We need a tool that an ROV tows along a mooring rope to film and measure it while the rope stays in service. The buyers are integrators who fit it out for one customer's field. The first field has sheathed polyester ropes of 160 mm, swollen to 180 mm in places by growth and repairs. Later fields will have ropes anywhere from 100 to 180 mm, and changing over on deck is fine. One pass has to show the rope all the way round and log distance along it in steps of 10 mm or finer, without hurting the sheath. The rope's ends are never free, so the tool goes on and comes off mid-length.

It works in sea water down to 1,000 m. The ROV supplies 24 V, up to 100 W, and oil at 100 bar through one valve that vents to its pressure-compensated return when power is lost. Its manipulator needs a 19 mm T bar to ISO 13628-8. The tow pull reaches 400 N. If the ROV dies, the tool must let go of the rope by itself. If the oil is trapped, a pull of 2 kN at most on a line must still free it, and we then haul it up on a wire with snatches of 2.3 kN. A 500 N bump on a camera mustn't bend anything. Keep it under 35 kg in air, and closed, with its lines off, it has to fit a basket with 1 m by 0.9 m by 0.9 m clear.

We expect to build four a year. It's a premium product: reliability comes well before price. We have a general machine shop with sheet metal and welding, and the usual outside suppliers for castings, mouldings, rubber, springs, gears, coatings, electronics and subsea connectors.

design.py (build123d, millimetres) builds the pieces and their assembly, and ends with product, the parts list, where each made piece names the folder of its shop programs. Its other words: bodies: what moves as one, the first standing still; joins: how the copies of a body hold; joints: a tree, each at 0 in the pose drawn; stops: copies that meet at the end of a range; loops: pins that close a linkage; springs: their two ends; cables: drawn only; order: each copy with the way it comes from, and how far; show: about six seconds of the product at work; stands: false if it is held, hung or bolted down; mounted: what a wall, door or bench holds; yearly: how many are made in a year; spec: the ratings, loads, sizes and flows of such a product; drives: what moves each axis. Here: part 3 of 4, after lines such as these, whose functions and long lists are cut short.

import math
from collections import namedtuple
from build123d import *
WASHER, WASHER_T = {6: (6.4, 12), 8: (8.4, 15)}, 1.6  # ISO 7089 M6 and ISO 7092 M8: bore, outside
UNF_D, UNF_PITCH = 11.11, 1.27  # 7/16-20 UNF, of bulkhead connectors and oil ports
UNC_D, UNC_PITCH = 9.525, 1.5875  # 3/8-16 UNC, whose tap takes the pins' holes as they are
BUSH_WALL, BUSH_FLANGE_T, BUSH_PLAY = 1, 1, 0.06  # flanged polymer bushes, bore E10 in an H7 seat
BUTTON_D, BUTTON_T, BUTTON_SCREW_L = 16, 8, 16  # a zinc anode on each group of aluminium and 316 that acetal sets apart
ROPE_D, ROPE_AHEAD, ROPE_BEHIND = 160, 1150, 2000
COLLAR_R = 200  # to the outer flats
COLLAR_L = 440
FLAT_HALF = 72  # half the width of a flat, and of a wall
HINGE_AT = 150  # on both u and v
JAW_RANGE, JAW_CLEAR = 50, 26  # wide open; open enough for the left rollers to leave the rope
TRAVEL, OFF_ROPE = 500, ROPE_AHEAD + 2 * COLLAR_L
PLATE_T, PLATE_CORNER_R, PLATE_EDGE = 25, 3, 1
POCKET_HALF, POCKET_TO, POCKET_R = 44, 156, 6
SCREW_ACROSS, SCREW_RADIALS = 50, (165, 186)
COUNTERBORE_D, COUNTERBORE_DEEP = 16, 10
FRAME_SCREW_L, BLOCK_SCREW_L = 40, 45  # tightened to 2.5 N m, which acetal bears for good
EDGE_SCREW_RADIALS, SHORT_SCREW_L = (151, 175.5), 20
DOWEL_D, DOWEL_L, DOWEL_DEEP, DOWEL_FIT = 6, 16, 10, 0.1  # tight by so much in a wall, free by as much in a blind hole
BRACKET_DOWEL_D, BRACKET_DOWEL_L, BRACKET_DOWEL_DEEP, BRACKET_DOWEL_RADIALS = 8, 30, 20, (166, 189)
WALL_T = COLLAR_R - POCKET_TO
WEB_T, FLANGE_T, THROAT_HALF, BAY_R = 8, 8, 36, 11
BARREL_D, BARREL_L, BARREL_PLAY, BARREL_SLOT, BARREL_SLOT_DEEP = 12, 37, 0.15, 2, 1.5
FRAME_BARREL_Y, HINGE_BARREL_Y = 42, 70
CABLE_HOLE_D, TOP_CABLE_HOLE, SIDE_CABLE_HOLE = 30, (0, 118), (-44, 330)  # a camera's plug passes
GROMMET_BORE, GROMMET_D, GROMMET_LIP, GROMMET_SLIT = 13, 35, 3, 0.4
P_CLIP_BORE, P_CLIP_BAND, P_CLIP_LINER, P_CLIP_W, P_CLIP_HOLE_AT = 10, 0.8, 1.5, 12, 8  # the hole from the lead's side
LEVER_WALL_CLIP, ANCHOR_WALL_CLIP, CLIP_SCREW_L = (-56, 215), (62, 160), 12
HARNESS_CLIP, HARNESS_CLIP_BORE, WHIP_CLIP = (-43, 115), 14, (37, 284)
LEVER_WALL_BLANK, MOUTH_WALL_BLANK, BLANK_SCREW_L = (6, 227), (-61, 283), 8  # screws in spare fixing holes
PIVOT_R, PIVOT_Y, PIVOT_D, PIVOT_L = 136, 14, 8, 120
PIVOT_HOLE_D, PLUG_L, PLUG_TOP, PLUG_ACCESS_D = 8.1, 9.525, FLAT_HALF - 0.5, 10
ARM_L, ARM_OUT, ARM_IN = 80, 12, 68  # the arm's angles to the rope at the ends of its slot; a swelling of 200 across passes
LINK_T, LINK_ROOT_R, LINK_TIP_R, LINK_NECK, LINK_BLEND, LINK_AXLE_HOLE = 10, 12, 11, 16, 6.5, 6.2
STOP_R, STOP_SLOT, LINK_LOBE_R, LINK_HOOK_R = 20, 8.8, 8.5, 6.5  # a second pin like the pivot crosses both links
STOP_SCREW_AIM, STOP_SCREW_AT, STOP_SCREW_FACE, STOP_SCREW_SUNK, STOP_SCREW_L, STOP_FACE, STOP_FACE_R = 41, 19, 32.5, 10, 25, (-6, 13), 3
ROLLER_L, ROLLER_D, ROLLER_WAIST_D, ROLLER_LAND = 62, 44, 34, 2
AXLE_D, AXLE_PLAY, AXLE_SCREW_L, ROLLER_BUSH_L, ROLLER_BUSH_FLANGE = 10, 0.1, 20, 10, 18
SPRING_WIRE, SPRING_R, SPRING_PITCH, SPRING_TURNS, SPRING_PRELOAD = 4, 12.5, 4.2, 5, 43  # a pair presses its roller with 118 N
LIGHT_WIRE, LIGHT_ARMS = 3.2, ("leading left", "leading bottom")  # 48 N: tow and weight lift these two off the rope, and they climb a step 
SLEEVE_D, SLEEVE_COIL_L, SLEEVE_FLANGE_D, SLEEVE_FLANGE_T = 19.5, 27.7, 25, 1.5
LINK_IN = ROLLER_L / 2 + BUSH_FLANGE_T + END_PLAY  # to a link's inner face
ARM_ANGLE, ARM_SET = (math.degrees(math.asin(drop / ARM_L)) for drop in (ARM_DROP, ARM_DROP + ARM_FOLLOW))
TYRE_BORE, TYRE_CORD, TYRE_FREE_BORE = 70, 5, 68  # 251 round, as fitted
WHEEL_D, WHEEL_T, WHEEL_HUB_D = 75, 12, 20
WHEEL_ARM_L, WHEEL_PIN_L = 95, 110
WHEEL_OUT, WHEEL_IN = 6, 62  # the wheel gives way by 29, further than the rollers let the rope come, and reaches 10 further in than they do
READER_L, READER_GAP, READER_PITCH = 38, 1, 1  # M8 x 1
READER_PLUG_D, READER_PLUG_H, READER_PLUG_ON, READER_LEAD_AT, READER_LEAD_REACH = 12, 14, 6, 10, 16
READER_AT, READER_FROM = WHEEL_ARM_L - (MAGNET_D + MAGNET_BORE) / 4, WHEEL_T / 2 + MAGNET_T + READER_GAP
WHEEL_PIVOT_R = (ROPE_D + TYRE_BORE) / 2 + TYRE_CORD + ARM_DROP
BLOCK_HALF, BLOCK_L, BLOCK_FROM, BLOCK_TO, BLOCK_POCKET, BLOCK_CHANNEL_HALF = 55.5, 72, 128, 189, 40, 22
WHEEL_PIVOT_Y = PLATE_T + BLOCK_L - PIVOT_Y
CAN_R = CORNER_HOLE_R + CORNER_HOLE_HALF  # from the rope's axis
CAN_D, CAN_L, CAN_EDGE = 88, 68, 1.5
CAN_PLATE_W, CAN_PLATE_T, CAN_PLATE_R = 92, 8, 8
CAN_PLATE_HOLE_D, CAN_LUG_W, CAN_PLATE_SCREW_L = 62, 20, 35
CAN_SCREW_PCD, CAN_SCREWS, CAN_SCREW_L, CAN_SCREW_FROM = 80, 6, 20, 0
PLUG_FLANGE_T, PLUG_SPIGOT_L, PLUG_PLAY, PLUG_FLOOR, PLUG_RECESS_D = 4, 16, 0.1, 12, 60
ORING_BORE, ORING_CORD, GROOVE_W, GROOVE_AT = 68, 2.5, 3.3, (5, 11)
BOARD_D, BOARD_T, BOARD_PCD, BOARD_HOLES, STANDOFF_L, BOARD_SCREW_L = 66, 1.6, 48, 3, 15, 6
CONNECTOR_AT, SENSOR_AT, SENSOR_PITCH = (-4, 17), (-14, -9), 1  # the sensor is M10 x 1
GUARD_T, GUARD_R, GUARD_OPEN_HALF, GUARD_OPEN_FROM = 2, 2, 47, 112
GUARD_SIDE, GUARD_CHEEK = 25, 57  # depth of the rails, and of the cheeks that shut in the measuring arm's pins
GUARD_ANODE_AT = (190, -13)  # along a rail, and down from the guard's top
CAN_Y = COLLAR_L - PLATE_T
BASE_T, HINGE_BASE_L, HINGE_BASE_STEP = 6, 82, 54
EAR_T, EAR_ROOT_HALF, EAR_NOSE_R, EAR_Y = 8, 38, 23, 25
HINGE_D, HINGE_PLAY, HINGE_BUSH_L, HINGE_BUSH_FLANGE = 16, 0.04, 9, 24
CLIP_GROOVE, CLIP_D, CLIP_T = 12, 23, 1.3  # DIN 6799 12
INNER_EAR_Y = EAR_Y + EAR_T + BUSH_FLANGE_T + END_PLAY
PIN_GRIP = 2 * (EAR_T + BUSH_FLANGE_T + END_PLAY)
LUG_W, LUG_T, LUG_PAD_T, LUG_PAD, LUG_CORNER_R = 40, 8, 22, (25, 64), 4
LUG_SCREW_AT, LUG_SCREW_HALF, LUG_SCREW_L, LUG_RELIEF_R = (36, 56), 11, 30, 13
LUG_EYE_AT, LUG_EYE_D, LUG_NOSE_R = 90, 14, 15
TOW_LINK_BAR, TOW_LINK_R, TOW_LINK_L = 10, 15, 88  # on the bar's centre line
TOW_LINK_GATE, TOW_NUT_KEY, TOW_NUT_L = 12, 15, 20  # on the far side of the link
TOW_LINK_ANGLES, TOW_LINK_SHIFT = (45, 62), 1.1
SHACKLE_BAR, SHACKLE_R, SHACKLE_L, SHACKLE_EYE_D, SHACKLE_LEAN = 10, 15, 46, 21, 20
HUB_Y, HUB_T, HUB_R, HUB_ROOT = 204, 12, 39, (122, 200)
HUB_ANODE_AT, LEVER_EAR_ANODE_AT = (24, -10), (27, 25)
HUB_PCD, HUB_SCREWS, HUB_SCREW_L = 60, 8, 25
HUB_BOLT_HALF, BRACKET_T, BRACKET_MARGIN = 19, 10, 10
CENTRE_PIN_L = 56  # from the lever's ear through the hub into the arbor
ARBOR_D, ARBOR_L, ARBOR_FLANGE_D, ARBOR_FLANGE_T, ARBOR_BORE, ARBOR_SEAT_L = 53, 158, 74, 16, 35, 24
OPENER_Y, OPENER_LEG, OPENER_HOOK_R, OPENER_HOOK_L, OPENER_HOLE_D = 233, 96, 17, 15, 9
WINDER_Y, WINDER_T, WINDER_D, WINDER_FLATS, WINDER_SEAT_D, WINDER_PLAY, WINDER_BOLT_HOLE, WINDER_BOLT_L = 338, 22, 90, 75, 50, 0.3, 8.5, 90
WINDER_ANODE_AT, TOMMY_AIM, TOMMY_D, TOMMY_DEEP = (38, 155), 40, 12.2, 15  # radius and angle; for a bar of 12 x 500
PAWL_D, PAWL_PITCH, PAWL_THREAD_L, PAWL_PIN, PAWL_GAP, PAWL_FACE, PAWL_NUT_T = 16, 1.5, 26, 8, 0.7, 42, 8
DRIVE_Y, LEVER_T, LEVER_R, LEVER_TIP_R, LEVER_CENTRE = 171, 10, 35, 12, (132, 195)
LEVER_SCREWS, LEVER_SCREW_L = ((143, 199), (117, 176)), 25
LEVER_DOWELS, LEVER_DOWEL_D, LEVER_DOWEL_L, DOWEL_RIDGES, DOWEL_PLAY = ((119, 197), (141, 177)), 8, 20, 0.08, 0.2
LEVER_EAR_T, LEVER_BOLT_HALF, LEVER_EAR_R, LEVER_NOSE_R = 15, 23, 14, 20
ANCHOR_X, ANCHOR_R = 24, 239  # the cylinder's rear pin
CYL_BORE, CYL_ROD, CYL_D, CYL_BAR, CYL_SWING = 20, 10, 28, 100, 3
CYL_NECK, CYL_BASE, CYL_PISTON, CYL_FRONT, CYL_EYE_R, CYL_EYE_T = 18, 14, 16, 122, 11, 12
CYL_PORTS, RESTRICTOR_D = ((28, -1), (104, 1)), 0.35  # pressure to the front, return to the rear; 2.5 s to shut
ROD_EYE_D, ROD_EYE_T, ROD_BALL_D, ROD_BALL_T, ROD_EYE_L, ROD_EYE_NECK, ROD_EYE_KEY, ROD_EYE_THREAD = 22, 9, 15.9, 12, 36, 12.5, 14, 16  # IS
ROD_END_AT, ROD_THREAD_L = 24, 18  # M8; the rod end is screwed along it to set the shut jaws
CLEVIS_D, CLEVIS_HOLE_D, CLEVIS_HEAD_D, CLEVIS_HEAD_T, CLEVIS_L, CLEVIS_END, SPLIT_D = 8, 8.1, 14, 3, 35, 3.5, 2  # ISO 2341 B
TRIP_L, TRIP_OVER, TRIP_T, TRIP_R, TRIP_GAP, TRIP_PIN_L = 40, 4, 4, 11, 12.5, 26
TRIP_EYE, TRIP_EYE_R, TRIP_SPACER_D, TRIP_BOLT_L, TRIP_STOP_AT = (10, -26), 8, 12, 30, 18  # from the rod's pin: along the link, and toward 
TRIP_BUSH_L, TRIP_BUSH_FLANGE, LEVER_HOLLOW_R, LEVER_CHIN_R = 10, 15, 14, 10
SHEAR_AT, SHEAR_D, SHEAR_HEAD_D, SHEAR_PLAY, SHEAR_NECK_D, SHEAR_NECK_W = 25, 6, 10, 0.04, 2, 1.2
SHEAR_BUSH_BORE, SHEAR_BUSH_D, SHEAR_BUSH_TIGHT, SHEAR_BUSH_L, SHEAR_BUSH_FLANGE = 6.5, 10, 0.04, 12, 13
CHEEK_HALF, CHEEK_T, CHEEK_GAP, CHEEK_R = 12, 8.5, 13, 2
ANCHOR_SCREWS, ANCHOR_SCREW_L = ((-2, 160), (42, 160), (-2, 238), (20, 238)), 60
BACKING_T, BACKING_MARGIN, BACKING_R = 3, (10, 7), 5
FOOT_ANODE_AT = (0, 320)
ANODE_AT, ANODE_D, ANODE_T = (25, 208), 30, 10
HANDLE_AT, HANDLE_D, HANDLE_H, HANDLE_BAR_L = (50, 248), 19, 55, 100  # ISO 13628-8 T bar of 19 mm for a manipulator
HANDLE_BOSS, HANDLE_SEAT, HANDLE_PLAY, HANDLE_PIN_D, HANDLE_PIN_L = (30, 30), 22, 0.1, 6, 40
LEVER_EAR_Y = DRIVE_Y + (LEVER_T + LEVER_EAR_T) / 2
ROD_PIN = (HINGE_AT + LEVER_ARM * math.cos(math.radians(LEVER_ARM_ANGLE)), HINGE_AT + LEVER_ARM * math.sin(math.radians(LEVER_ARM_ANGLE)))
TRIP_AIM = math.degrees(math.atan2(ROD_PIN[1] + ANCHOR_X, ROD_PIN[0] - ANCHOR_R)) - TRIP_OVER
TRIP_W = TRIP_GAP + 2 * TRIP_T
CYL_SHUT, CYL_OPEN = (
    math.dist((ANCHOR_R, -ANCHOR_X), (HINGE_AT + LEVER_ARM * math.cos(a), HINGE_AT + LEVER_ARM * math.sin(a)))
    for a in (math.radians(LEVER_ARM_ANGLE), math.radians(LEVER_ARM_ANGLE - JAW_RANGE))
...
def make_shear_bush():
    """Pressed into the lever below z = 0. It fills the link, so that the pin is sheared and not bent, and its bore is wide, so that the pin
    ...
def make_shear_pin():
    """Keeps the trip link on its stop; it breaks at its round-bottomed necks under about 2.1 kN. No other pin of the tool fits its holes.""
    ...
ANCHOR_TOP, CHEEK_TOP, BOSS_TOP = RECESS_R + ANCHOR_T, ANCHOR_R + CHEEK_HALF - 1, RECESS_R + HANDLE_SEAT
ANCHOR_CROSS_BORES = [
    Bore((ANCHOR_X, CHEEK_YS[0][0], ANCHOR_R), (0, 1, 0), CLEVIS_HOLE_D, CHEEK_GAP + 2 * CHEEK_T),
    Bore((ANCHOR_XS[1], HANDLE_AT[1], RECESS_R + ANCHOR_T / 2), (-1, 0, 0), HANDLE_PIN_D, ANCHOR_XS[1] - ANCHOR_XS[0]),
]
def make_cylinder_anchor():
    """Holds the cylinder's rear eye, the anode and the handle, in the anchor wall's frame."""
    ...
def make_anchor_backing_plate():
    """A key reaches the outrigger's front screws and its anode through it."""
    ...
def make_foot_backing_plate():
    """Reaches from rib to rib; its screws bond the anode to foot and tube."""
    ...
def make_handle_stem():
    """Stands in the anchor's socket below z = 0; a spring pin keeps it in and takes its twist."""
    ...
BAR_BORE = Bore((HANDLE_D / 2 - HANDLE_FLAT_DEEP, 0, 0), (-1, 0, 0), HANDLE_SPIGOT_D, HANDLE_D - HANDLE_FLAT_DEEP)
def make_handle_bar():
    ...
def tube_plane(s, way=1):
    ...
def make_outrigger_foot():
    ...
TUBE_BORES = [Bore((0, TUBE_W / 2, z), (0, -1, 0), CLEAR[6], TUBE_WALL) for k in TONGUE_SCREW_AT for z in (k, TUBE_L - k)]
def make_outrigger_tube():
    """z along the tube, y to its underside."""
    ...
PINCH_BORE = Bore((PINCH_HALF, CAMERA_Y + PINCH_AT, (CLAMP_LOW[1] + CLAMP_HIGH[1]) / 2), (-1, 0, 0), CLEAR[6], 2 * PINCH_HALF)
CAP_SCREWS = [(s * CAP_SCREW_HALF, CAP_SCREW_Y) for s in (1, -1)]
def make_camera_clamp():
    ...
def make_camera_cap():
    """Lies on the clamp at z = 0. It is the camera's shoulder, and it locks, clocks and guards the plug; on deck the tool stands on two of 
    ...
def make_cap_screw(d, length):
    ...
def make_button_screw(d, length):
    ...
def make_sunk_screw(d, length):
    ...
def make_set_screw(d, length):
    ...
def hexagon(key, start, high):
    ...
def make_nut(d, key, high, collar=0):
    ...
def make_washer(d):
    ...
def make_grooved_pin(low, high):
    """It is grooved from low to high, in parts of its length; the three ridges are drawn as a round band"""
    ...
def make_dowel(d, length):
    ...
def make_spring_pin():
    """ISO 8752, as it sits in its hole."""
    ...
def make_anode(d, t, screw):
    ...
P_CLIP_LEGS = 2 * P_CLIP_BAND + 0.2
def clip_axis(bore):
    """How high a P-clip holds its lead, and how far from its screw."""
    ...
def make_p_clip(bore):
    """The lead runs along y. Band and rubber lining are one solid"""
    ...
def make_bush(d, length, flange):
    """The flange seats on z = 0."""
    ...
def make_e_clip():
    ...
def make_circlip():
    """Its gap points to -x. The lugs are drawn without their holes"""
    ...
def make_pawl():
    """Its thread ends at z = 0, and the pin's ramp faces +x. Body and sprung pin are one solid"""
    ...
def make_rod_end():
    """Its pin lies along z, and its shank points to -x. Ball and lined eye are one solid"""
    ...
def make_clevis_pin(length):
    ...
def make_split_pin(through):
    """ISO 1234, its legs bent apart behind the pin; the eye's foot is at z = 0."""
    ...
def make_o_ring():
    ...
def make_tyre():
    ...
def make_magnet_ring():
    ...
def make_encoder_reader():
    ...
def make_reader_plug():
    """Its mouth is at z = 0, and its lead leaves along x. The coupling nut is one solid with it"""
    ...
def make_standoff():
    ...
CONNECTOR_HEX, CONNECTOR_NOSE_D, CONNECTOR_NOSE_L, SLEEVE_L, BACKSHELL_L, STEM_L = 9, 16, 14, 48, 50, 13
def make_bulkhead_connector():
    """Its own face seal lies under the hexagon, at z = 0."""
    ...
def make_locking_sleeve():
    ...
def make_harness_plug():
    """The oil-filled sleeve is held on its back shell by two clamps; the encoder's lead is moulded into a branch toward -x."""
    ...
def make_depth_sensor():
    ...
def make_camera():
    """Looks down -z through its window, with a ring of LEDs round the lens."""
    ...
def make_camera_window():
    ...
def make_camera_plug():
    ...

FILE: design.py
def make_grommet():
    with BuildPart() as grommet:
        turned((GROMMET_BORE, GROMMET_LIP), (GROMMET_D - 2, GROMMET_LIP), (GROMMET_D, 0), (CABLE_HOLE_D, 0), (CABLE_HOLE_D, -WEB_T), (GROMMET_D, -WEB_T),
               (GROMMET_D - 2, -WEB_T - GROMMET_LIP), (GROMMET_BORE, -WEB_T - GROMMET_LIP))
        Box(GROMMET_D, GROMMET_SLIT, 4 * WEB_T, align=(Align.MIN, Align.CENTER, Align.CENTER), mode=Mode.SUBTRACT)
    return grommet.part


def make_cable_tie():
    """Drawn tight round the tube and the lead on its +x side."""
    c = TUBE_W / 2 - TUBE_R
    discs = [(c, -c, TUBE_R), ((TUBE_W + LEAD_D) / 2, 0, LEAD_D / 2 + 0.2), (c, c, TUBE_R), (-c, c, TUBE_R), (-c, -c, TUBE_R)]
    with BuildPart() as tie:
        extrude(wrapped(*[(x, y, r + TIE_T) for x, y, r in discs]), TIE_W / 2, both=True)
        with Locations((-TUBE_W / 2, 0)):
            Box(5.6, 8, 7.9, align=(Align.MAX, Align.CENTER, Align.CENTER))
        extrude(wrapped(*discs), TIE_W, both=True, mode=Mode.SUBTRACT)
    return tie.part


def make_rope_grip():
    """The wire runs along z."""
    with BuildPart() as grip:
        Box(GRIP_W + 4, 10, GRIP_W - 2)
        fillet(grip.edges().filter_by(Axis.Y), 5)
        for s in (1, -1):
            with Locations(at((s * 6, 5, 0), (0, 1, 0))):
                Cylinder(4, 5, align=UP)
                Cylinder(2, 9, align=UP)
        with Locations(at((0, -4, 0))):
            Torus(6, 2)
        Hole(LANYARD_D / 2)
    return grip.part


def make_tow_link():
    """A quick link; its near end runs through the lug at the origin."""
    with BuildPart() as link:
        path = wrapped((TOW_LINK_R, 0, TOW_LINK_R), (TOW_LINK_L - TOW_LINK_R, 0, TOW_LINK_R)).wire()
        with BuildSketch(Plane(path @ 0, z_dir=path % 0)) as bar:
            Circle(TOW_LINK_BAR / 2)
        sweep(bar.sketch, path)
        with Locations((TOW_LINK_L / 2, TOW_LINK_R)):
            Box(TOW_LINK_GATE, 2 * TOW_LINK_BAR, 2 * TOW_LINK_BAR, mode=Mode.SUBTRACT)
    return link.part


def make_shackle():
    """Its pin lies along z."""
    with BuildPart() as bow:
        with BuildLine(Plane.XZ) as path:
            Line((0, SHACKLE_R), (SHACKLE_L - SHACKLE_R, SHACKLE_R))
            ThreePointArc((SHACKLE_L - SHACKLE_R, SHACKLE_R), (SHACKLE_L, 0), (SHACKLE_L - SHACKLE_R, -SHACKLE_R))
            Line((SHACKLE_L - SHACKLE_R, -SHACKLE_R), (0, -SHACKLE_R))
        with BuildSketch(Plane((0, 0, SHACKLE_R), z_dir=(1, 0, 0))):
            Circle(SHACKLE_BAR / 2)
        sweep(path=path.wire())
        with Locations((0, 0, SHACKLE_R), (0, 0, -SHACKLE_R)):
            Cylinder(SHACKLE_EYE_D / 2, SHACKLE_BAR + 1)
        Hole(SHACKLE_BAR / 2)
    return bow.part


SHACKLE_HALF = SHACKLE_R + (SHACKLE_BAR + 1) / 2


def make_shackle_pin():
    with BuildPart() as pin:
        Cylinder(SHACKLE_BAR / 2, 2 * SHACKLE_HALF, align=DOWN)
        hexagon(16, 0, 8)
    return pin.part


CYL_FLOOR = CYL_NECK + CYL_BASE
PORT_H, ELBOW_H, ELBOW_REACH = 24, 9, 30


def make_cylinder_barrel():
    """Its rear pin lies along z; the rod points to +x."""
    with BuildPart() as barrel:
        extrude(wrapped((0, 0, CYL_EYE_R), (CYL_NECK + 1, -9, 0), (CYL_NECK + 1, 9, 0)), CYL_EYE_T / 2, both=True)
        with Locations(at((CYL_NECK, 0, 0), (1, 0, 0))):
            Cylinder(CYL_D / 2, CYL_FRONT - CYL_NECK, align=UP)
        with Locations(*[at((x, 0, 0), (0, 0, s)) for x, s in CYL_PORTS]):
            Cylinder(9, PORT_H, align=UP)
        Hole(CLEVIS_HOLE_D / 2)
        drill([Bore((CYL_FLOOR, 0, 0), (1, 0, 0), CYL_BORE, CYL_PISTON + STROKE), Bore((CYL_FRONT, 0, 0), (-1, 0, 0), CYL_ROD + 0.1, CYL_FRONT - CYL_FLOOR)])
        drill([Bore((CYL_PORTS[0][0] - 3, 0, 0), (1, 0, 0), CYL_ROD + 4, CYL_PORTS[1][0] - CYL_PORTS[0][0] + 6)])  # oil rooms behind both stops
        drill(Bore((x, 0, s * PORT_H), (0, 0, -s), d, deep) for x, s in CYL_PORTS for d, deep in ((UNF_D, 11), (4, PORT_H)))
    return barrel.part


def make_cylinder_rod():
    """Along x; the rod end's pin is at the origin."""
    tail, shoulder = CYL_FLOOR - CYL_OPEN, -ROD_END_AT - ROD_THREAD_L
    with BuildPart() as rod:
        with Locations(at((tail, 0, 0), (1, 0, 0))):
            Cylinder(CYL_BORE / 2 - 0.05, CYL_PISTON, align=UP)
            Cylinder(CYL_ROD / 2, shoulder - tail, align=UP)
            Cylinder(4, -ROD_END_AT - tail, align=UP)
    return rod.part


def make_hose_elbow():
    """The restrictor sits in its stem."""
    with BuildPart() as elbow:
        Cylinder(UNF_D / 2, 9, align=DOWN)
        hexagon(14, 0, 2 * ELBOW_H - 2)
        with Locations(at((0, 0, ELBOW_H), (1, 0, 0))):
            Cylinder(6.5, ELBOW_REACH, align=UP)
        drill([Bore((0, 0, -9), (0, 0, 1), RESTRICTOR_D, 2), Bore((0, 0, -7), (0, 0, 1), 4, 7 + ELBOW_H + 2), Bore((0, 0, ELBOW_H), (1, 0, 0), 3.8, ELBOW_REACH)])
    return elbow.part


def make_mooring_rope():
    with BuildPart() as rope:
        with Locations(at((0, -ROPE_AHEAD, 0), (0, 1, 0))):
            Cylinder(ROPE_D / 2, ROPE_AHEAD + ROPE_BEHIND, align=UP)
    return rope.part


# ---------------------------------------------------------------- places and order of assembly

COLLAR = Pos(Z=AXIS_H) * Rot(0, -45, 0)
TOP, LEFT, BOTTOM, RIGHT = (COLLAR * Rot(0, a, 0) for a in (0, -90, 180, 90))
CORNER = COLLAR * Rot(0, -45, 0)  # the left jaw's cut corner
ENDS = (Location(), Pos(Y=COLLAR_L) * Rot(0, 0, 180))
HINGE = COLLAR * at((HINGE_AT, 0, HINGE_AT), (0, 1, 0), (1, 0, 0))
CANISTER = CORNER * at((0, CAN_Y, CAN_R), (0, -1, 0), (0, 0, 1))
FLIP = Rot(180, 0, 0)
X, Y, Z = Vector(1, 0, 0), Vector(0, 1, 0), Vector(0, 0, 1)

PLACES, BODIES = {}, {"rope": [], "right jaw": [], "left jaw": []}
JOINS, JOINTS, STOPS, SPRINGS = [], [], [], []
ROLLING, SPRUNG_IN = {}, {}  # each roller's turn over the tow; each arm's swing when its jaw leaves the rope


def point(frame, *p):
    return [round(c, 3) + 0.0 for c in (frame * Pos(*p)).position]


def way(frame, direction=Z):
    return [round(c, 5) + 0.0 for c in (frame * Pos(direction)).position - frame.position]


class Group:
    """A sub-assembly: it places copies on a body and keeps the steps that put them in."""
    count = {}

    def __init__(self, name, body):
        Group.count[name] = Group.count.get(name, 0) + 1
        self.name, self.body, self.steps = f"{name} {Group.count[name]}", body, []

    def place(self, piece, places, body=None):
        copies = [f"{piece}-{len(PLACES.setdefault(piece, [])) + k + 1}" for k in range(len(places))]
        PLACES[piece] += places
        BODIES.setdefault(body or self.body, []).extend(copies)
        return copies

    def put(self, piece, places, travel=0, side=Z, body=None, **how):
        """Copies that lie alike go in together, from their own side."""
        copies = self.place(piece, places, body)
        self.steps.append({"put": copies, **({"from": way(places[0], side), "travel": travel} if travel else {}), **how})
        return copies

    def one(self, piece, place, *args, **how):
        return self.put(piece, [place], *args, **how)[0]

    def take(self, group, side=None, travel=0):
        self.steps += [{"group": group.name, "steps": group.steps}, {"put": [f"@{group.name}"], **({"from": side, "travel": travel} if side else {})}]

    def press(self, piece, place, travel, into, body=None):
        copy = self.one(piece, place, travel, body=body)
        JOINS.append([copy, into, "press"])
        return copy


def hinge(name, on, moves, frame, axis=Z, **more):
    JOINTS.append({"name": name, "type": "hinge", "on": on, "moves": moves, "at": point(frame, 0, 0, 0), "axis": way(frame, axis), **more})

def fit_anode(group, seat):
    """Its screw bonds it to the piece; threads and the seats of screws are masked from the anodising."""
    group.one("Button anode", seat, BUTTON_T)
    group.one("Anode screw, nylon patch", seat * Pos(Z=BUTTON_T), BUTTON_SCREW_L + 2)


def fit_arm(holder, jaw, pivot, side, name, measures=False):
    """Builds an arm with its roller and pins it into a pocket; side is where the pins go in.
    It goes in swung inward, where its springs are nearly slack; its set screws then wind them."""
    sizes = WHEEL_ARM if measures else ROLLER_ARM
    arm, coils = (pivot * at((0, 0, 0), X, (0, *polar(-1, a))) for a in (sizes.angle, ARM_ANGLE))
    axle, ends = arm * Pos(X=sizes.length), (Location(), FLIP)
    arm_body, spin_body = f"{name} arm", f"{name} {'wheel' if measures else 'roller'}"
    unit = Group("measuring unit" if measures else "roller unit", arm_body)
    roller = unit.one("Measuring wheel" if measures else "Roller", axle, body=spin_body)
    for end in ends:
        unit.press("Roller bush", axle * end * Pos(Z=ROLLER_L / 2), ROLLER_BUSH_L, roller, spin_body)
    if measures:
        unit.one("Tyre", axle, ROLLER_L, body=spin_body)
        JOINS.append([unit.one("Magnet ring", axle * Pos(Z=WHEEL_T / 2), ROLLER_L, body=spin_body), roller, "glue"])
    unit.one("Axle", axle, 2 * LINK_IN + 2)
    links, screws = {}, {}
    kind, wire = ("light", LIGHT_WIRE) if name in LIGHT_ARMS else ("arm", SPRING_WIRE)
    for hand, end, spring in ((1, ends[0], f"Left {kind} spring"), (-1, ends[1], f"Right {kind} spring")):
        cheek, reads, middle = Group("link", arm_body), measures and hand > 0, arm * Pos(Z=hand * (LINK_IN + LINK_T / 2))
        links[hand] = cheek.one("Reader link" if measures else "Link", middle * Pos(Z=-LINK_T / 2))
        if not reads:  # one spring is enough for the wheel
            foot, tip = spring_tips(hand, wire)
            SPRINGS.append({"copy": cheek.one(spring, coils, LINK_T + 2, -hand * Z), "from": [jaw, point(coils, *foot)], "to": [arm_body, point(coils, *tip)]})
        cheek.press("Spring bush", arm * end * Pos(Z=LINK_IN) * FLIP, SLEEVE_COIL_L + 2 * LINK_T, links[hand])
        if not measures:
            reach = PIVOT_D / 2 - STOP_R * math.sin(math.radians(90 - ARM_SET - STOP_SCREW_AIM))
            screws[hand] = cheek.one("Stop screw, nylon patch", middle * at(on_stop_screw(reach + STOP_SCREW_L), STOP_SCREW_WAY), STOP_SCREW_L + STOP_SCREW_SUNK)
        if hand != side:  # the axle and its screws bond the other link
            fit_anode(cheek, arm * at((*(READER_ANODE_BORE if measures else LINK_ANODE_BORE).at[:2], hand * LINK_IN), -hand * Z))
        if reads:
            cheek.one("Encoder reader", arm * Pos(READER_AT, 0, READER_FROM), READER_L)
            cheek.one("Reader nut", arm * Pos(READER_AT, 0, LINK_IN) * FLIP, LINK_IN - READER_FROM)
        unit.take(cheek, way(arm, hand * Z), 2 * LINK_T)
        unit.one("Axle screw, thread lock", axle * end * Pos(Z=LINK_IN + LINK_T), AXLE_SCREW_L + 2)
    holder.take(unit, way(pivot, -Y), 70)
    pins = []
    for inward in (0, STOP_R):
        entry = pivot * at((0, 0, -inward), side * X)
        pins.append(holder.one("Wheel pin" if measures else "Arm pin", entry * Pos(Z=WHEEL_PIN_L / 2 if measures else PLUG_TOP - PLUG_L), 2 * FLAT_HALF))
        if not measures:
            holder.one("Pin plug, nylon patch", entry * Pos(Z=PLUG_TOP), PLUG_L + 2)
    swing = [round(a - sizes.angle, 2) for a in ((WHEEL_OUT, WHEEL_IN) if measures else (ARM_OUT, ARM_SET))]
    hinge(arm_body, jaw, arm_body, arm, range=swing, after={"travel": OFF_ROPE})  # on the rope, its diameter sets the arm
    hinge(spin_body, arm_body, spin_body, axle)
    STOPS.extend({"joint": arm_body, "at": a, "between": [stop[side], pins[1]]} for a, stop in zip(swing, (links, screws or links)))
    rolling_r = TYRE_BORE / 2 + TYRE_CORD if measures else ROLLER_WAIST_D / 2
    ROLLING[spin_body] = round(math.degrees(TRAVEL / rolling_r) * way(pivot, Y)[1])
    if jaw == "left jaw":
        SPRUNG_IN[arm_body] = swing[1]


def build_end(jaw, first, second, which, flats):
    """An end plate with its two rollers; it covers the stations first and second."""
    end = Group("end", jaw)
    frame = first * at((0, PLATE_T, 0), -Y, X)
    end.one("End plate", frame)
    for station, side, flat in zip((first, second), (1, -1), flats):
        fit_arm(end, jaw, station * Pos(0, PIVOT_Y, PIVOT_R), side, f"{which} {flat}")
    return end, frame


def build_outrigger(jaw, station, lead_side):
    rig, root = Group("outrigger", jaw), station * tube_plane(0).location
    rig.one("Outrigger foot", station)
    tube = rig.one("Outrigger tube", root, TONGUE_L + 2)
    clamp = rig.one("Camera clamp", station, TONGUE_L + 2, Vector(0, COS, SIN))
    rig.put("Tube screw, nylon patch", [root * at(b.at, Y) for b in TUBE_BORES], TONGUE_SCREW_L + 2)
    eye = station * Pos(0, CAMERA_Y, CAMERA_BACK - CAMERA_L)
    camera = rig.one("Camera", eye, CAMERA_L)
    rig.steps[-1]["put"] += rig.place("Camera window", [eye])
    JOINS.append([camera, clamp, "clamp"])
    rig.one("Camera plug", eye * Pos(Z=CAMERA_L) * Rot(0, 0, -90), CAMERA_NOSE_L + 2)
    rig.one("Camera cap", station * Pos(Z=CAMERA_BACK), CAP_H)
    rig.put("Camera cap screw, nylon patch", [station * Pos(*p, CAMERA_BACK + CAP_T) for p in CAP_SCREWS], CAP_SCREW_L + 2)
    head, nut = (station * Pos(X=(s - 1) * PINCH_HALF) * at(PINCH_BORE.at, s * X) for s in (1, -1))
    rig.one("Pinch washer", head, 5)
    rig.one("Pinch screw", head * Pos(Z=WASHER_T), PINCH_SCREW_L + 2)
    rig.one("Pinch washer", nut, PINCH_HALF)
    rig.one("Pinch nut", nut * Pos(Z=WASHER_T), PINCH_HALF)
    for tie in rig.put("Cable tie", [root * Pos(Z=s) * Rot(0, 0, 90 - 90 * lead_side) for s in TIES_AT], in_place="tied"):
        JOINS.append([tie, tube, "tie"])
    return rig


def clip_at(station, screw):
    return station * at((screw[0], screw[1] - clip_axis(P_CLIP_BORE)[1], POCKET_TO), -Z, Y)


def fit_clip(group, piece, bore, clip):
    group.one(piece, clip, 10)
    group.one("Clip screw, nylon patch", clip * Pos(clip_axis(bore)[1], 0, P_CLIP_LEGS), CLIP_SCREW_L + 2)


def secure_pin(group, piece, frame, length, body=None, d=CLEVIS_D, split="Split pin"):
    """A headed pin and the split pin through its end."""
    group.one(piece, frame, length + 2, body=body)
    group.one(split, frame * at((0, d / 2, CLEVIS_END - length), Y, X), 16, body=body)


def build_wall(jaw, station, piece, wall, lead_side):
    side = Group("wall", jaw)
    channel = side.one(piece, station)
    turns = [0] * len(FRAME_BARRELS) + [90] * len(wall.brackets)
    nuts = side.put("Barrel nut", [station * Pos(*p, POCKET_TO) * Rot(0, 0, a) for p, a in zip(wall_barrels(wall), turns)], BARREL_L + 2, -Z)
    JOINS.extend([nut, channel, "press"] for nut in nuts)
    for b in wall_dowels(wall):
        side.press("Dowel" if b.d < DOWEL_D else "Bracket dowel", station * at(Vector(b.at) + Vector(b.along) * b.depth, -Vector(b.along)), b.depth + 2, channel)
    for p in (p for p, d in wall.holes if d == CABLE_HOLE_D):
        side.one("Grommet", station * Pos(*p, COLLAR_R), WEB_T + 2 * GROMMET_LIP)
    for p in wall.clips:
        fit_clip(side, "P-clip", P_CLIP_BORE, clip_at(station, p))
    for p, _ in wall.taps:
        if p == HARNESS_CLIP:
            fit_clip(side, "Harness clip", HARNESS_CLIP_BORE, HARNESS_CLIP_AT)
        elif p == WHIP_CLIP:
            fit_clip(side, "P-clip", P_CLIP_BORE, WHIP_CLIP_AT)
        else:
            side.one("Blanking screw, nylon patch", station * Pos(*p, COLLAR_R), BLANK_SCREW_L + 2)
    side.take(build_outrigger(jaw, station, lead_side), way(station), 10)
    under = COLLAR_R - WEB_T - BACKING_T
    side.one("Foot backing plate", station * Pos(Z=under), WALL_T, -Z)
    side.put("Cap screw M6, nylon patch", [station * Pos(*p, under) * FLIP for p in FOOT_SCREWS], WALL_T)
    fit_anode(side, station * Pos(*FOOT_ANODE_AT, under) * FLIP)
    if wall is ANCHOR_WALL:
        under = POCKET_TO - BACKING_T
        anchor = side.one("Cylinder anchor", station, 10)
        side.one("Anchor backing plate", station * Pos(Z=under), 10, -Z)
        side.put("Anchor screw, thread lock", [station * Pos(*p, under) * FLIP for p in ANCHOR_SCREWS], ANCHOR_SCREW_L + 2)
        handle, stem = Group("handle", jaw), station * Pos(*HANDLE_AT, BOSS_TOP)
        JOINS.append([handle.one("Handle stem", stem), handle.one("Handle bar", stem * at((0, 0, HANDLE_H + BAR_BORE.at[0]), X, -Z), HANDLE_D, -X), "weld"])
        side.take(handle, way(station), HANDLE_SEAT + 2)
        side.press("Handle pin", station * at(ANCHOR_CROSS_BORES[1].at, X), HANDLE_PIN_L + 2, anchor)
        side.one("Anode", station * Pos(*ANODE_AT, ANCHOR_TOP), 10)  # its screw bonds it to anchor, handle and cylinder
        side.one("Cap screw M6, nylon patch", station * Pos(*ANODE_AT, ANCHOR_TOP + ANODE_T), SHORT_SCREW_L + 2)
    return side


def build_canister():
    can, plug = Group("canister", "left jaw"), CANISTER * Pos(Z=CAN_PLATE_T)
    can.one("Canister plug", plug)
    for z in GROOVE_AT:
        can.one("O-ring", plug * Pos(Z=PLUG_FLANGE_T + z), PLUG_SPIGOT_L)
    can.put("Standoff", [plug * Pos(*p, PLUG_FLOOR) for p in BOARD_HOLES_AT], PLUG_SPIGOT_L)
    can.one("Sensor board", BOARD, 10)
    can.put("Board screw, thread lock", [BOARD * Pos(*p, BOARD_T) for p in BOARD_HOLES_AT], 8)
    shell = Group("housing", "left jaw")
    shell.one("Canister", plug * Pos(Z=PLUG_FLANGE_T))
    shell.one("Bulkhead connector", CAN_TOP * Pos(*CONNECTOR_AT), STEM_L + 2)
    shell.one("Depth sensor", CAN_TOP * Pos(*SENSOR_AT), STEM_L + 2)
    can.take(shell, way(plug), CAN_L)
    can.one("Canister plate", CANISTER, 10, -Z)
    can.put("Canister screw, thread lock", [CANISTER * Pos(*p) * FLIP for p in CAN_SCREWS_AT], CAN_SCREW_L + 2)
    can.one("Locking sleeve", HARNESS, CONNECTOR_NOSE_L + 2)
    can.steps[-1]["put"] += can.place("Harness plug", [HARNESS])
    return can


def build_sensor_frame():
    """Measuring wheel, guard and canister, as they go into the left jaw's corner."""
    frame, block, guard = Group("sensor frame", "left jaw"), CORNER * at((0, PLATE_T, 0), Y, -X), CORNER * Pos(0, PLATE_T, BLOCK_TO)
    frame.one("Wheel block", block)
    fit_arm(frame, "left jaw", WHEEL_PIVOT, 1, "measuring", True)
    rails = Group("guard", "left jaw")
    rails.one("Guard", guard)
    for s in (1, -1):  # the rails' screws bond these anodes to the canister too
        seat = guard * at((s * BLOCK_HALF, GUARD_ANODE_AT[0], GUARD_ANODE_AT[1] + GUARD_T), -s * X)
        fit_anode(rails, seat)
        rails.one("Anode nut", seat * Pos(Z=-GUARD_T) * FLIP, BUTTON_T)
    frame.take(rails, way(guard), GUARD_CHEEK + 2)
    frame.put("Guard screw, nylon patch", [guard * Pos(*p, GUARD_T) for p in BLOCK_SCREWS], GUARD_SCREW_L + 2)
    frame.take(build_canister(), way(CORNER, Y), CAN_D)
    for s in (1, -1):
        frame.one("Guard screw, nylon patch", guard * at((s * (BLOCK_HALF + GUARD_T), *GUARD_SIDE_HOLE), s * X), GUARD_SCREW_L + 2)
    return frame


def toward_hinge(station, side, y, off=0):
    """The frame of an ear or bracket, off a wall's side."""
    return station * at((side * (FLAT_HALF + off), y, HINGE_AT), -side * Y, side * X)


def bolt_bracket(jaw, bracket, station, side, base_t, bolt_ys):
    jaw.take(bracket, way(station, side * X), 20)
    jaw.put("Frame screw, thread lock", [station * at((side * (FLAT_HALF + base_t), y, r), side * X) for y in bolt_ys for r in SCREW_RADIALS], FRAME_SCREW_L + 2)


def fit_hinges(jaw, station, side, kind, ear_y):
    for flip in (1, -1):
        y = lambda from_face: COLLAR_L / 2 + flip * (from_face - COLLAR_L / 2)
        bracket = Group("bracket", jaw.body)
        base = bracket.one(f"{kind} hinge base", station * at((side * (FLAT_HALF + BASE_T / 2), y(0), 0), flip * X, flip * Y))
        ear = bracket.one(f"{kind} hinge ear", toward_hinge(station, side, y(ear_y + EAR_T / 2), BASE_T), BASE_T + 2, X)
        JOINS.append([base, ear, "weld"])  # TIG fillets on both sides
        bracket.press("Hinge bush", HINGE * at((0, 0, y(ear_y)), -flip * Z), HINGE_BUSH_L, ear)
        bolt_bracket(jaw, bracket, station, side, BASE_T, [y(HINGE_BARREL_Y)])
        jaw.put("Cap screw M6, nylon patch", [station * at((side * (FLAT_HALF + BASE_T), y(PIVOT_Y), r), side * X) for r in EDGE_SCREW_RADIALS], SHORT_SCREW_L + 2)


def bolt_plate(jaw, plate, holes, seat, screw="Frame screw, thread lock"):
    """Screws through an end plate, with washers on the acetal."""
    jaw.put("Washer", [plate * Pos(*p, seat) for p in holes], COUNTERBORE_DEEP + 2)
    jaw.put(screw, [plate * Pos(*p, seat + WASHER_T) for p in holes], BLOCK_SCREW_L + COUNTERBORE_DEEP)


def build_jaw(body, stations, walls, flats):
    """Two walls between two end plates; stations are named counter-clockwise."""
    jaw, (first, second) = Group(body, body), stations
    (front, front_at), (rear, rear_at) = (
        build_end(body, first, second, "leading", flats),
        build_end(body, second * ENDS[1], first * ENDS[1], "trailing", flats[::-1]))
    jaw.take(front)
    for station, (piece, wall, lead_side) in zip(stations, walls):
        jaw.take(build_wall(body, station, piece, wall, lead_side), way(station, Y), 40)
    bolt_plate(jaw, front_at, PLATE_SCREWS, PLATE_T - COUNTERBORE_DEEP)
    if body == "left jaw":
        jaw.take(build_sensor_frame(), way(CORNER), 140)
        bolt_plate(jaw, front_at, PLATE_CORNER_HOLES, PLATE_T, "Block screw, nylon patch")
        jaw.one("Reader plug", PLACES["Encoder reader"][0] * Pos(Z=READER_L - READER_PLUG_ON), READER_PLUG_ON + 2, body="measuring arm")
    jaw.take(rear, way(COLLAR, Y), 40)
    bolt_plate(jaw, rear_at, PLATE_SCREWS, PLATE_T - COUNTERBORE_DEEP)
    if body == "left jaw":
        bolt_plate(jaw, rear_at, PLATE_CORNER_HOLES, PLATE_T, "Canister plate screw, thread lock")
    return jaw


def build_right_jaw():
    jaw = build_jaw("right jaw", (BOTTOM, RIGHT), (("Mouth wall", MOUTH_WALL, -1), ("Anchor wall", ANCHOR_WALL, -1)), ("bottom", "right"))
    hub = Group("hub", jaw.body)
    hub.one("Hub plate", toward_hinge(RIGHT, -1, HUB_Y))
    fit_anode(hub, toward_hinge(RIGHT, -1, HUB_Y) * Pos(*HUB_ANODE_AT, -HUB_T / 2) * FLIP)
    bolt_bracket(jaw, hub, RIGHT, -1, BRACKET_T, HUB_BARREL_YS)
    fit_hinges(jaw, RIGHT, -1, "Outer", EAR_Y)
    opener, coils = Group("opener", jaw.body), COLLAR * at((HINGE_AT, OPENER_Y, HINGE_AT), -Y, X)
    opener.one("Spring arbor", HINGE * Pos(Z=ARBOR_Y))
    SPRINGS.append({"copy": opener.one("Opening spring", coils, ARBOR_L, -Z), "from": ["left jaw", point(coils, *OPENER_TIPS[0])], "to": ["right jaw", point(coils, *OPENER_TIPS[1])]})
    opener.one("Winding collar", WINDER, 2 * WINDER_T)
    opener.one("Collar clip", HINGE * Pos(Z=ARBOR_Y + ARBOR_GROOVE) * Rot(0, 0, WINDER_ANODE_AT[1]), WINDER_T)
    fit_anode(opener, WINDER * Pos(*polar(*WINDER_ANODE_AT), WINDER_T))
    pawl, seat = Group("pawl", jaw.body), WINDER * at((0, 0, WINDER_T / 2), X, Y)
    pawl.one("Pawl", seat * Pos(Z=WINDER_SEAT_D / 2 + PAWL_GAP))
    pawl.one("Pawl nut", seat * Pos(Z=PAWL_FACE), PAWL_THREAD_L, -Z)
    opener.take(pawl, way(seat), PAWL_THREAD_L + 2)
    jaw.take(opener, way(COLLAR, (Z - X).normalized()), 60)
    jaw.put("Hub screw, nylon patch", [HINGE * Pos(*p, HUB_Y - HUB_T / 2) * FLIP for p in HUB_SCREWS_AT], HUB_SCREW_L + 2)
    return jaw


def build_left_jaw():
    jaw = build_jaw("left jaw", (TOP, LEFT), (("Lever wall", LEVER_WALL, 1), ("Mouth wall", MOUTH_WALL, -1)), ("top", "left"))
    bracket, frame = Group("bracket", jaw.body), COLLAR * at((HINGE_AT, DRIVE_Y + LEVER_T / 2, HINGE_AT), -Y, X)
    ear = bracket.one("Lever ear", toward_hinge(TOP, 1, LEVER_EAR_Y))
    bracket.press("Hinge bush", HINGE * Pos(Z=LEVER_EAR_Y + LEVER_EAR_T / 2), HINGE_BUSH_L, ear)
    for p in LEVER_DOWELS:
        bracket.press("Lever dowel", frame * Pos(*on_lever(*p)), LEVER_DOWEL_L, ear)
    bolt_bracket(jaw, bracket, TOP, 1, BRACKET_T, LEVER_BARREL_YS)
    fit_anode(jaw, toward_hinge(TOP, 1, LEVER_EAR_Y) * Pos(LEVER_EAR_ANODE_BORE.at) * FLIP)
    tip = Group("lever", jaw.body)
    lever = tip.one("Jaw lever", frame)
    tip.press("Trip bush", frame * Pos(*on_trip_link(TRIP_L), LEVER_T), TRIP_BUSH_L, lever)
    tip.press("Shear bush", frame * Pos(*on_trip_link(SHEAR_AT), LEVER_T), SHEAR_BUSH_L, lever)
    tip.press("Trip stop", frame * Pos(*TRIP_STOP, LEVER_T / 2), LEVER_DOWEL_L, lever)
    jaw.take(tip, way(frame), LEVER_DOWEL_L)
    jaw.put("Lever screw, thread lock", [frame * Pos(*on_lever(*p), LEVER_T) for p in LEVER_SCREWS], LEVER_SCREW_L + 2)
    fit_hinges(jaw, TOP, 1, "Inner", INNER_EAR_Y)
    return jaw


def fit_cylinder(tool):
    ram, rod = Group("cylinder", "cylinder barrel"), BARREL * Pos(X=CYL_SHUT)
    ram.one("Cylinder barrel", BARREL)
    ram.steps[-1]["put"] += ram.place("Cylinder rod", [rod], "cylinder rod")
    for elbow in ELBOWS:
        ram.one("Hose elbow", elbow, 12)
    ram.one("Rod nut", rod * at((-ROD_EYE_L, 0, 0), -X, Y), ROD_THREAD_L, -Z, "cylinder rod")
    ram.one("Rod end", rod, ROD_THREAD_L, X, "cylinder rod")
    tool.take(ram, way(BARREL, Y), 80)
    secure_pin(tool, "Clevis pin", BARREL * Pos(Z=-CHEEK_GAP / 2 - CHEEK_T) * FLIP, CLEVIS_L)
    hinge("cylinder swing", "right jaw", "cylinder barrel", BARREL, range=[0, CYL_SWING])  # as the lever leads it; unpinned, it lifts clear
    JOINTS.append({"name": "cylinder stroke", "type": "slide", "on": "cylinder barrel", "moves": "cylinder rod", "at": point(rod, 0, 0, 0), "axis": way(BARREL, X), "range": [round(-STROKE, 2), 0]})
    STOPS.extend({"joint": "jaw", "at": a, "between": ["Cylinder rod-1", "Cylinder barrel-1"]} for a in (0, JAW_RANGE))


def fit_trip_link(tool):
    link, eye, face = Group("trip link", "left jaw"), TRIP * Pos(*TRIP_EYE), TRIP * Pos(Z=TRIP_W / 2)
    link.one("Trip link", TRIP * Pos(Z=-TRIP_W / 2))
    link.one("Trip spacer", eye * Pos(Z=-TRIP_GAP / 2), TRIP_T)
    link.one("Trip link", TRIP * Pos(Z=TRIP_GAP / 2), TRIP_T)
    link.one("Trip bolt", eye * Pos(Z=TRIP_W / 2), TRIP_BOLT_L + 2)
    link.one("Trip nut", eye * Pos(Z=-TRIP_W / 2) * FLIP, TRIP_GAP)
    tool.take(link, way(TRIP, -Y), TRIP_L)
    for x in (TRIP_L, 0):
        secure_pin(tool, "Trip pin", face * Pos(X=x), TRIP_PIN_L, "left jaw")
    secure_pin(tool, "Shear pin", face * Pos(X=SHEAR_AT), TRIP_PIN_L, "left jaw", SHEAR_D, "Short split pin")


def wind_spring(tool):
    """The last step on the hinge, and the first to be undone; the pawl holds the spring meanwhile."""
    head, nut = (WINDER * at((0, s * WINDER_FLATS / 2, WINDER_T / 2), s * Y) for s in (-1, 1))
    tool.one("Washer", head, 5)
    tool.one("Winding bolt", head * Pos(Z=WASHER_T), WINDER_BOLT_L + 2)
    tool.one("Washer", nut, 16)
    tool.one("Winding nut", nut * Pos(Z=WASHER_T), 14)


def fit_towing_gear(tool):
    for y, flip, lean in zip((EAR_Y, COLLAR_L - EAR_Y), (1, -1), TOW_LINK_ANGLES):
        frame, ring = RIGHT * at((-FLAT_HALF - BASE_T, y, HINGE_AT), -flip * Y, -X), tow_link_at(y - flip * (LUG_PAD_T - LUG_T / 2), lean)
        eye, along, aside = Group("towing eye", "right jaw"), Vector(way(ring, X)), Vector(way(ring, Y))
        link = eye.one("Tow link", ring)
        eye.steps[-1]["put"] += (nut := eye.place("Tow link nut", [ring * at(((TOW_LINK_L - TOW_NUT_L) / 2, TOW_LINK_R, 0), X, Z)]))
        lug = eye.one("Tow lug", frame, turn={"at": point(ring, TOW_LINK_R, 0, 0), "axis": way(ring), "angle": -90},
                      path=[list(along * (TOW_LINK_L / 2 - TOW_LINK_R)), list(aside * 2 * LUG_NOSE_R)], aside={nut[0]: list(along * (TOW_NUT_L - 2))})
        JOINS.append([link, lug, "linked"])
        tool.take(eye, way(frame), 20)
        tool.put("Lug screw, thread lock", [frame * Pos(*p, LUG_PAD_T) for p in LUG_SCREWS], LUG_SCREW_L + 2)
    tool.one("Shackle", SHACKLE, SHACKLE_L, X, "shackle")
    tool.one("Shackle pin", SHACKLE * Pos(Z=SHACKLE_HALF), 2 * SHACKLE_HALF + 2, body="shackle")
    hinge("shackle", "right jaw", "shackle", SHACKLE, slack=True)


def fit_rope_grips(tool):
    for k in (1, 2, 3):
        before, here, after = (Vector(p) for p in LANYARD[k:k + 3])
        tool.one("Rope grip", COLLAR * at(here, after - before, Y.cross(after - before)), 30, X, "left jaw")  # clamped on the lanyard, which alone holds it


def tow_link_at(y, lean):
    along = Vector(math.cos(math.radians(lean)), 0, math.sin(math.radians(lean)))
    return COLLAR * at(Vector(HINGE_AT, y, FLAT_HALF + BASE_T + LUG_EYE_AT) + along * TOW_LINK_SHIFT, along.cross(Y), along)


WHEEL_PIVOT = CORNER * Pos(0, WHEEL_PIVOT_Y, WHEEL_PIVOT_R) * Rot(0, 0, 180)
BOARD = CANISTER * Pos(Z=CAN_PLATE_T + PLUG_FLOOR + STANDOFF_L)
CAN_TOP = CANISTER * Pos(Z=CAN_PLATE_T + PLUG_FLANGE_T + CAN_L)
HARNESS = CAN_TOP * Pos(*CONNECTOR_AT, CONNECTOR_HEX)
BARREL = COLLAR * at((ANCHOR_R, DRIVE_Y, -ANCHOR_X), Y, (ROD_PIN[0] - ANCHOR_R, 0, ROD_PIN[1] + ANCHOR_X))
ELBOWS = [BARREL * at((x, 0, s * PORT_H), s * Z, X) for x, s in CYL_PORTS]

WINDER = HINGE * Pos(Z=WINDER_Y)
TRIP = COLLAR * at((ROD_PIN[0], DRIVE_Y, ROD_PIN[1]), -Y, X) * Rot(0, 0, TRIP_AIM)
HARNESS_CLIP_AT, WHIP_CLIP_AT = (
    TOP * at((x + clip_axis(bore)[1], y, COLLAR_R), Z, -X) for (x, y), bore in ((HARNESS_CLIP, HARNESS_CLIP_BORE), (WHIP_CLIP, P_CLIP_BORE)))
SHACKLE = tow_link_at(EAR_Y - LUG_PAD_T + LUG_T / 2, TOW_LINK_ANGLES[0]) * Pos(X=TOW_LINK_L - (TOW_LINK_BAR + SHACKLE_BAR) / 2) * Rot(0, 0, -SHACKLE_LEAN)


def build_tool():
    tool = Group("tool", "right jaw")
    # The ROV tows it along a rope that has no end; it comes on and off sideways, through the open jaws
    JOINTS.append({"name": "travel", "type": "slide", "on": "rope", "moves": "right jaw", "at": point(COLLAR, 0, 0, 0), "axis": [0, -1, 0], "range": [-TRAVEL, OFF_ROPE], "comes_out": True})
    hinge("jaw", "right jaw", "left jaw", HINGE, range=[0, JAW_RANGE])
    tool.take(build_right_jaw())
    tool.take(build_left_jaw(), way(LEFT), 300)  # the spring is still slack, and its leg slides into the wall
    for end in (Location(), Pos(Z=COLLAR_L) * FLIP):
        pin = HINGE * end * Pos(Z=EAR_Y - BUSH_FLANGE_T)
        tool.one("Hinge pin", pin, HINGE_PIN_L + 2, -Z)
        tool.one("Hinge clip", pin * Pos(Z=PIN_GRIP), CLIP_D, -X)
    centre = HINGE * Pos(Z=LEVER_EAR_Y - LEVER_EAR_T / 2)
    tool.one("Centre pin", centre, CENTRE_PIN_L + 2, -Z)
    tool.one("Hinge clip", centre * Pos(Z=CENTRE_GRIP), CLIP_D, -X)
    fit_cylinder(tool)
    fit_trip_link(tool)
    wind_spring(tool)
    fit_towing_gear(tool)
    fit_rope_grips(tool)
    tool.one("Mooring rope", COLLAR, OFF_ROPE, Y, "rope")  # in use the jaws shut round it
    return tool


TOOL = build_tool()


def placed(piece, name):
    return [place * piece for place in PLACES[name]]


if __name__ == "__main__":
    assembly = Compound(children=[
        *placed(make_mooring_rope(), "Mooring rope"),  # Mooring rope
        *placed(make_end_plate(), "End plate"),  # End plate
        *placed(make_mouth_wall(), "Mouth wall"),  # Mouth wall
        *placed(make_lever_wall(), "Lever wall"),  # Lever wall
        *placed(make_anchor_wall(), "Anchor wall"),  # Anchor wall
        *placed(make_barrel_nut(), "Barrel nut"),  # Barrel nut
        *placed(make_link(), "Link"),  # Link
        *placed(make_reader_link(), "Reader link"),  # Reader link
        *placed(make_roller(), "Roller"),  # Roller
        *placed(make_axle(), "Axle"),  # Axle
        *placed(make_arm_pin(), "Arm pin"),  # Arm pin
        *placed(make_wheel_pin(), "Wheel pin"),  # Wheel pin
        *placed(make_spring_bush(), "Spring bush"),  # Spring bush
        *placed(make_left_arm_spring(), "Left arm spring"),  # Left arm spring
        *placed(make_right_arm_spring(), "Right arm spring"),  # Right arm spring
        *placed(make_left_light_spring(), "Left light spring"),  # Left light spring
        *placed(make_right_light_spring(), "Right light spring"),  # Right light spring
        *placed(make_measuring_wheel(), "Measuring wheel"),  # Measuring wheel
        *placed(make_wheel_block(), "Wheel block"),  # Wheel block
        *placed(make_guard(), "Guard"),  # Guard
        *placed(make_canister_plate(), "Canister plate"),  # Canister plate
        *placed(make_canister_plug(), "Canister plug"),  # Canister plug
        *placed(make_canister(), "Canister"),  # Canister
        *placed(make_sensor_board(), "Sensor board"),  # Sensor board
        *placed(make_outer_hinge_base(), "Outer hinge base"),  # Outer hinge base
        *placed(make_inner_hinge_base(), "Inner hinge base"),  # Inner hinge base
        *placed(make_outer_hinge_ear(), "Outer hinge ear"),  # Outer hinge ear
        *placed(make_inner_hinge_ear(), "Inner hinge ear"),  # Inner hinge ear
        *placed(make_hinge_pin(), "Hinge pin"),  # Hinge pin
        *placed(make_tow_lug(), "Tow lug"),  # Tow lug
        *placed(make_centre_pin(), "Centre pin"),  # Centre pin
        *placed(make_hub_plate(), "Hub plate"),  # Hub plate
        *placed(make_spring_arbor(), "Spring arbor"),  # Spring arbor
        *placed(make_opening_spring(), "Opening spring"),  # Opening spring
        *placed(make_winding_collar(), "Winding collar"),  # Winding collar
        *placed(make_lever_ear(), "Lever ear"),  # Lever ear
        *placed(make_jaw_lever(), "Jaw lever"),  # Jaw lever
        *placed(make_trip_link(), "Trip link"),  # Trip link
        *placed(make_trip_spacer(), "Trip spacer"),  # Trip spacer
        *placed(make_shear_pin(), "Shear pin"),  # Shear pin
        *placed(make_shear_bush(), "Shear bush"),  # Shear bush
        *placed(make_cylinder_anchor(), "Cylinder anchor"),  # Cylinder anchor
        *placed(make_anchor_backing_plate(), "Anchor backing plate"),  # Anchor backing plate
        *placed(make_foot_backing_plate(), "Foot backing plate"),  # Foot backing plate
        *placed(make_handle_stem(), "Handle stem"),  # Handle stem
        *placed(make_handle_bar(), "Handle bar"),  # Handle bar
        *placed(make_outrigger_foot(), "Outrigger foot"),  # Outrigger foot
        *placed(make_outrigger_tube(), "Outrigger tube"),  # Outrigger tube
        *placed(make_camera_clamp(), "Camera clamp"),  # Camera clamp
        *placed(make_camera_cap(), "Camera cap"),  # Camera cap
        *placed(make_cap_screw(8, FRAME_SCREW_L), "Frame screw, thread lock"),  # Frame screw, thread lock
        *placed(make_cap_screw(8, CAN_PLATE_SCREW_L), "Canister plate screw, thread lock"),  # Canister plate screw, thread lock
        *placed(make_cap_screw(8, LUG_SCREW_L), "Lug screw, thread lock"),  # Lug screw, thread lock
        *placed(make_cap_screw(8, WINDER_BOLT_L), "Winding bolt"),  # Winding bolt
        *placed(make_cap_screw(8, ANCHOR_SCREW_L), "Anchor screw, thread lock"),  # Anchor screw, thread lock
        *placed(make_cap_screw(10, LEVER_SCREW_L), "Lever screw, thread lock"),  # Lever screw, thread lock
        *placed(make_cap_screw(8, BLOCK_SCREW_L), "Block screw, nylon patch"),  # Block screw, nylon patch
        *placed(make_cap_screw(6, SHORT_SCREW_L), "Cap screw M6, nylon patch"),  # Cap screw M6, nylon patch
        *placed(make_cap_screw(6, PINCH_SCREW_L), "Pinch screw"),  # Pinch screw
        *placed(make_cap_screw(6, TRIP_BOLT_L), "Trip bolt"),  # Trip bolt
        *placed(make_cap_screw(3, BOARD_SCREW_L), "Board screw, thread lock"),  # Board screw, thread lock
        *placed(make_button_screw(6, AXLE_SCREW_L), "Axle screw, thread lock"),  # Axle screw, thread lock
        *placed(make_button_screw(6, TONGUE_SCREW_L), "Tube screw, nylon patch"),  # Tube screw, nylon patch
        *placed(make_button_screw(6, HUB_SCREW_L), "Hub screw, nylon patch"),  # Hub screw, nylon patch
        *placed(make_button_screw(5, CLIP_SCREW_L), "Clip screw, nylon patch"),  # Clip screw, nylon patch
        *placed(make_button_screw(5, CAP_SCREW_L), "Camera cap screw, nylon patch"),  # Camera cap screw, nylon patch
        *placed(make_button_screw(6, BLANK_SCREW_L), "Blanking screw, nylon patch"),  # Blanking screw, nylon patch
        *placed(make_button_screw(4, GUARD_SCREW_L), "Guard screw, nylon patch"),  # Guard screw, nylon patch
        *placed(make_button_screw(4, BUTTON_SCREW_L), "Anode screw, nylon patch"),  # Anode screw, nylon patch
        *placed(make_sunk_screw(4, CAN_SCREW_L), "Canister screw, thread lock"),  # Canister screw, thread lock
        *placed(make_set_screw(UNC_D, PLUG_L), "Pin plug, nylon patch"),  # Pin plug, nylon patch
        *placed(make_set_screw(5, STOP_SCREW_L), "Stop screw, nylon patch"),  # Stop screw, nylon patch
        *placed(make_washer(8), "Washer"),  # Washer
        *placed(make_washer(6), "Pinch washer"),  # Pinch washer
        *placed(make_nut(6, 10, 5.2, 1.8), "Pinch nut"),  # Pinch nut
        *placed(make_nut(6, 10, 5.2, 1.8), "Trip nut"),  # Trip nut
        *placed(make_nut(4, 7, 3.2, 1.8), "Anode nut"),  # Anode nut
        *placed(make_nut(PAWL_D, 24, PAWL_NUT_T), "Pawl nut"),  # Pawl nut
        *placed(make_nut(8, 13, 6.8, 2.4), "Winding nut"),  # Winding nut
        *placed(make_nut(8, 13, 4), "Reader nut"),  # Reader nut
        *placed(make_nut(8, 13, 4), "Rod nut"),  # Rod nut
        *placed(make_grooved_pin(0.05, 0.5), "Lever dowel"),  # Lever dowel
        *placed(make_grooved_pin(1 / 3, 2 / 3), "Trip stop"),  # Trip stop
        *placed(make_dowel(DOWEL_D, DOWEL_L), "Dowel"),  # Dowel
        *placed(make_dowel(BRACKET_DOWEL_D, BRACKET_DOWEL_L), "Bracket dowel"),  # Bracket dowel
        *placed(make_spring_pin(), "Handle pin"),  # Handle pin
        *placed(make_anode(ANODE_D, ANODE_T, 6), "Anode"),  # Anode
        *placed(make_anode(BUTTON_D, BUTTON_T, 4), "Button anode"),  # Button anode
        *placed(make_bush(AXLE_D, ROLLER_BUSH_L, ROLLER_BUSH_FLANGE), "Roller bush"),  # Roller bush
        *placed(make_bush(HINGE_D, HINGE_BUSH_L, HINGE_BUSH_FLANGE), "Hinge bush"),  # Hinge bush
        *placed(make_bush(CLEVIS_D, TRIP_BUSH_L, TRIP_BUSH_FLANGE), "Trip bush"),  # Trip bush
        *placed(make_e_clip(), "Hinge clip"),  # Hinge clip
        *placed(make_circlip(), "Collar clip"),  # Collar clip
        *placed(make_pawl(), "Pawl"),  # Pawl
        *placed(make_rod_end(), "Rod end"),  # Rod end
        *placed(make_clevis_pin(CLEVIS_L), "Clevis pin"),  # Clevis pin
        *placed(make_clevis_pin(TRIP_PIN_L), "Trip pin"),  # Trip pin
        *placed(make_split_pin(CLEVIS_D), "Split pin"),  # Split pin
        *placed(make_split_pin(SHEAR_D), "Short split pin"),  # Short split pin
        *placed(make_o_ring(), "O-ring"),  # O-ring
        *placed(make_tyre(), "Tyre"),  # Tyre
        *placed(make_magnet_ring(), "Magnet ring"),  # Magnet ring
        *placed(make_encoder_reader(), "Encoder reader"),  # Encoder reader
        *placed(make_reader_plug(), "Reader plug"),  # Reader plug
        *placed(make_standoff(), "Standoff"),  # Standoff
        *placed(make_bulkhead_connector(), "Bulkhead connector"),  # Bulkhead connector
        *placed(make_locking_sleeve(), "Locking sleeve"),  # Locking sleeve
        *placed(make_harness_plug(), "Harness plug"),  # Harness plug
        *placed(make_depth_sensor(), "Depth sensor"),  # Depth sensor
        *placed(make_camera(), "Camera"),  # Camera
        *placed(make_camera_window(), "Camera window"),  # Camera window
        *placed(make_camera_plug(), "Camera plug"),  # Camera plug
        *placed(make_grommet(), "Grommet"),  # Grommet
        *placed(make_p_clip(P_CLIP_BORE), "P-clip"),  # P-clip
        *placed(make_p_clip(HARNESS_CLIP_BORE), "Harness clip"),  # Harness clip
        *placed(make_cable_tie(), "Cable tie"),  # Cable tie
        *placed(make_tow_link(), "Tow link"),  # Tow link
        *placed(make_nut(TOW_LINK_BAR, TOW_NUT_KEY, TOW_NUT_L), "Tow link nut"),  # Tow link nut
        *placed(make_rope_grip(), "Rope grip"),  # Rope grip
        *placed(make_shackle(), "Shackle"),  # Shackle
        *placed(make_shackle_pin(), "Shackle pin"),  # Shackle pin
        *placed(make_cylinder_barrel(), "Cylinder barrel"),  # Cylinder barrel
        *placed(make_cylinder_rod(), "Cylinder rod"),  # Cylinder rod
        *placed(make_hose_elbow(), "Hose elbow"),  # Hose elbow
    ])

ACETAL, ALUMINIUM, STAINLESS = "acetal (POM)", "aluminium 6061-T6", "stainless steel 316"
SPRING_STEEL = "stainless spring steel 301"
BLACK, BRIGHT, ANODISED, BLACK_ANODISED = "#1c1c1e plastic", "stainless steel", "aluminium", "black anodised"
MADE = {
    (ACETAL, BLACK): ("End plate", "Mouth wall", "Lever wall", "Anchor wall", "Wheel block", "Spring arbor", "Spring bush", "Camera clamp", "Camera cap"),
    (ACETAL, "#7d7f82 plastic"): ("Roller",),
    (ALUMINIUM, BLACK_ANODISED): ("Link", "Reader link", "Jaw lever", "Winding collar"),
    (ALUMINIUM, ANODISED): ("Measuring wheel", "Hub plate", "Lever ear", "Cylinder anchor", "Anchor backing plate", "Foot backing plate", "Outrigger foot"),
    ("aluminium 6063-T6", ANODISED): ("Outrigger tube",),
    ("aluminium 5052-H32", BLACK_ANODISED): ("Guard",),
    (STAINLESS, BRIGHT): ("Barrel nut", "Axle", "Trip spacer", "Canister plate", "Canister plug", "Outer hinge base", "Inner hinge base", "Outer hinge ear", "Inner hinge ear", "Hinge pin",
                          "Arm pin", "Wheel pin", "Centre pin", "Shear bush", "Tow lug", "Handle stem", "Handle bar"),
    (STAINLESS, "chrome"): ("Canister",),  # mirror polished, not plated
    (STAINLESS, "#1c1c1e paint"): ("Trip link",),  # black PTFE, so that growth doesn't stick it to the lever
    (SPRING_STEEL, "#1c1c1e paint"): ("Left arm spring", "Right arm spring", "Left light spring", "Right light spring", "Opening spring"),  # black PTFE, which also insulates them from the aluminium
    ("phosphor bronze", "bronze"): ("Shear pin",),
    ("FR4", "green plastic"): ("Sensor board",),
}
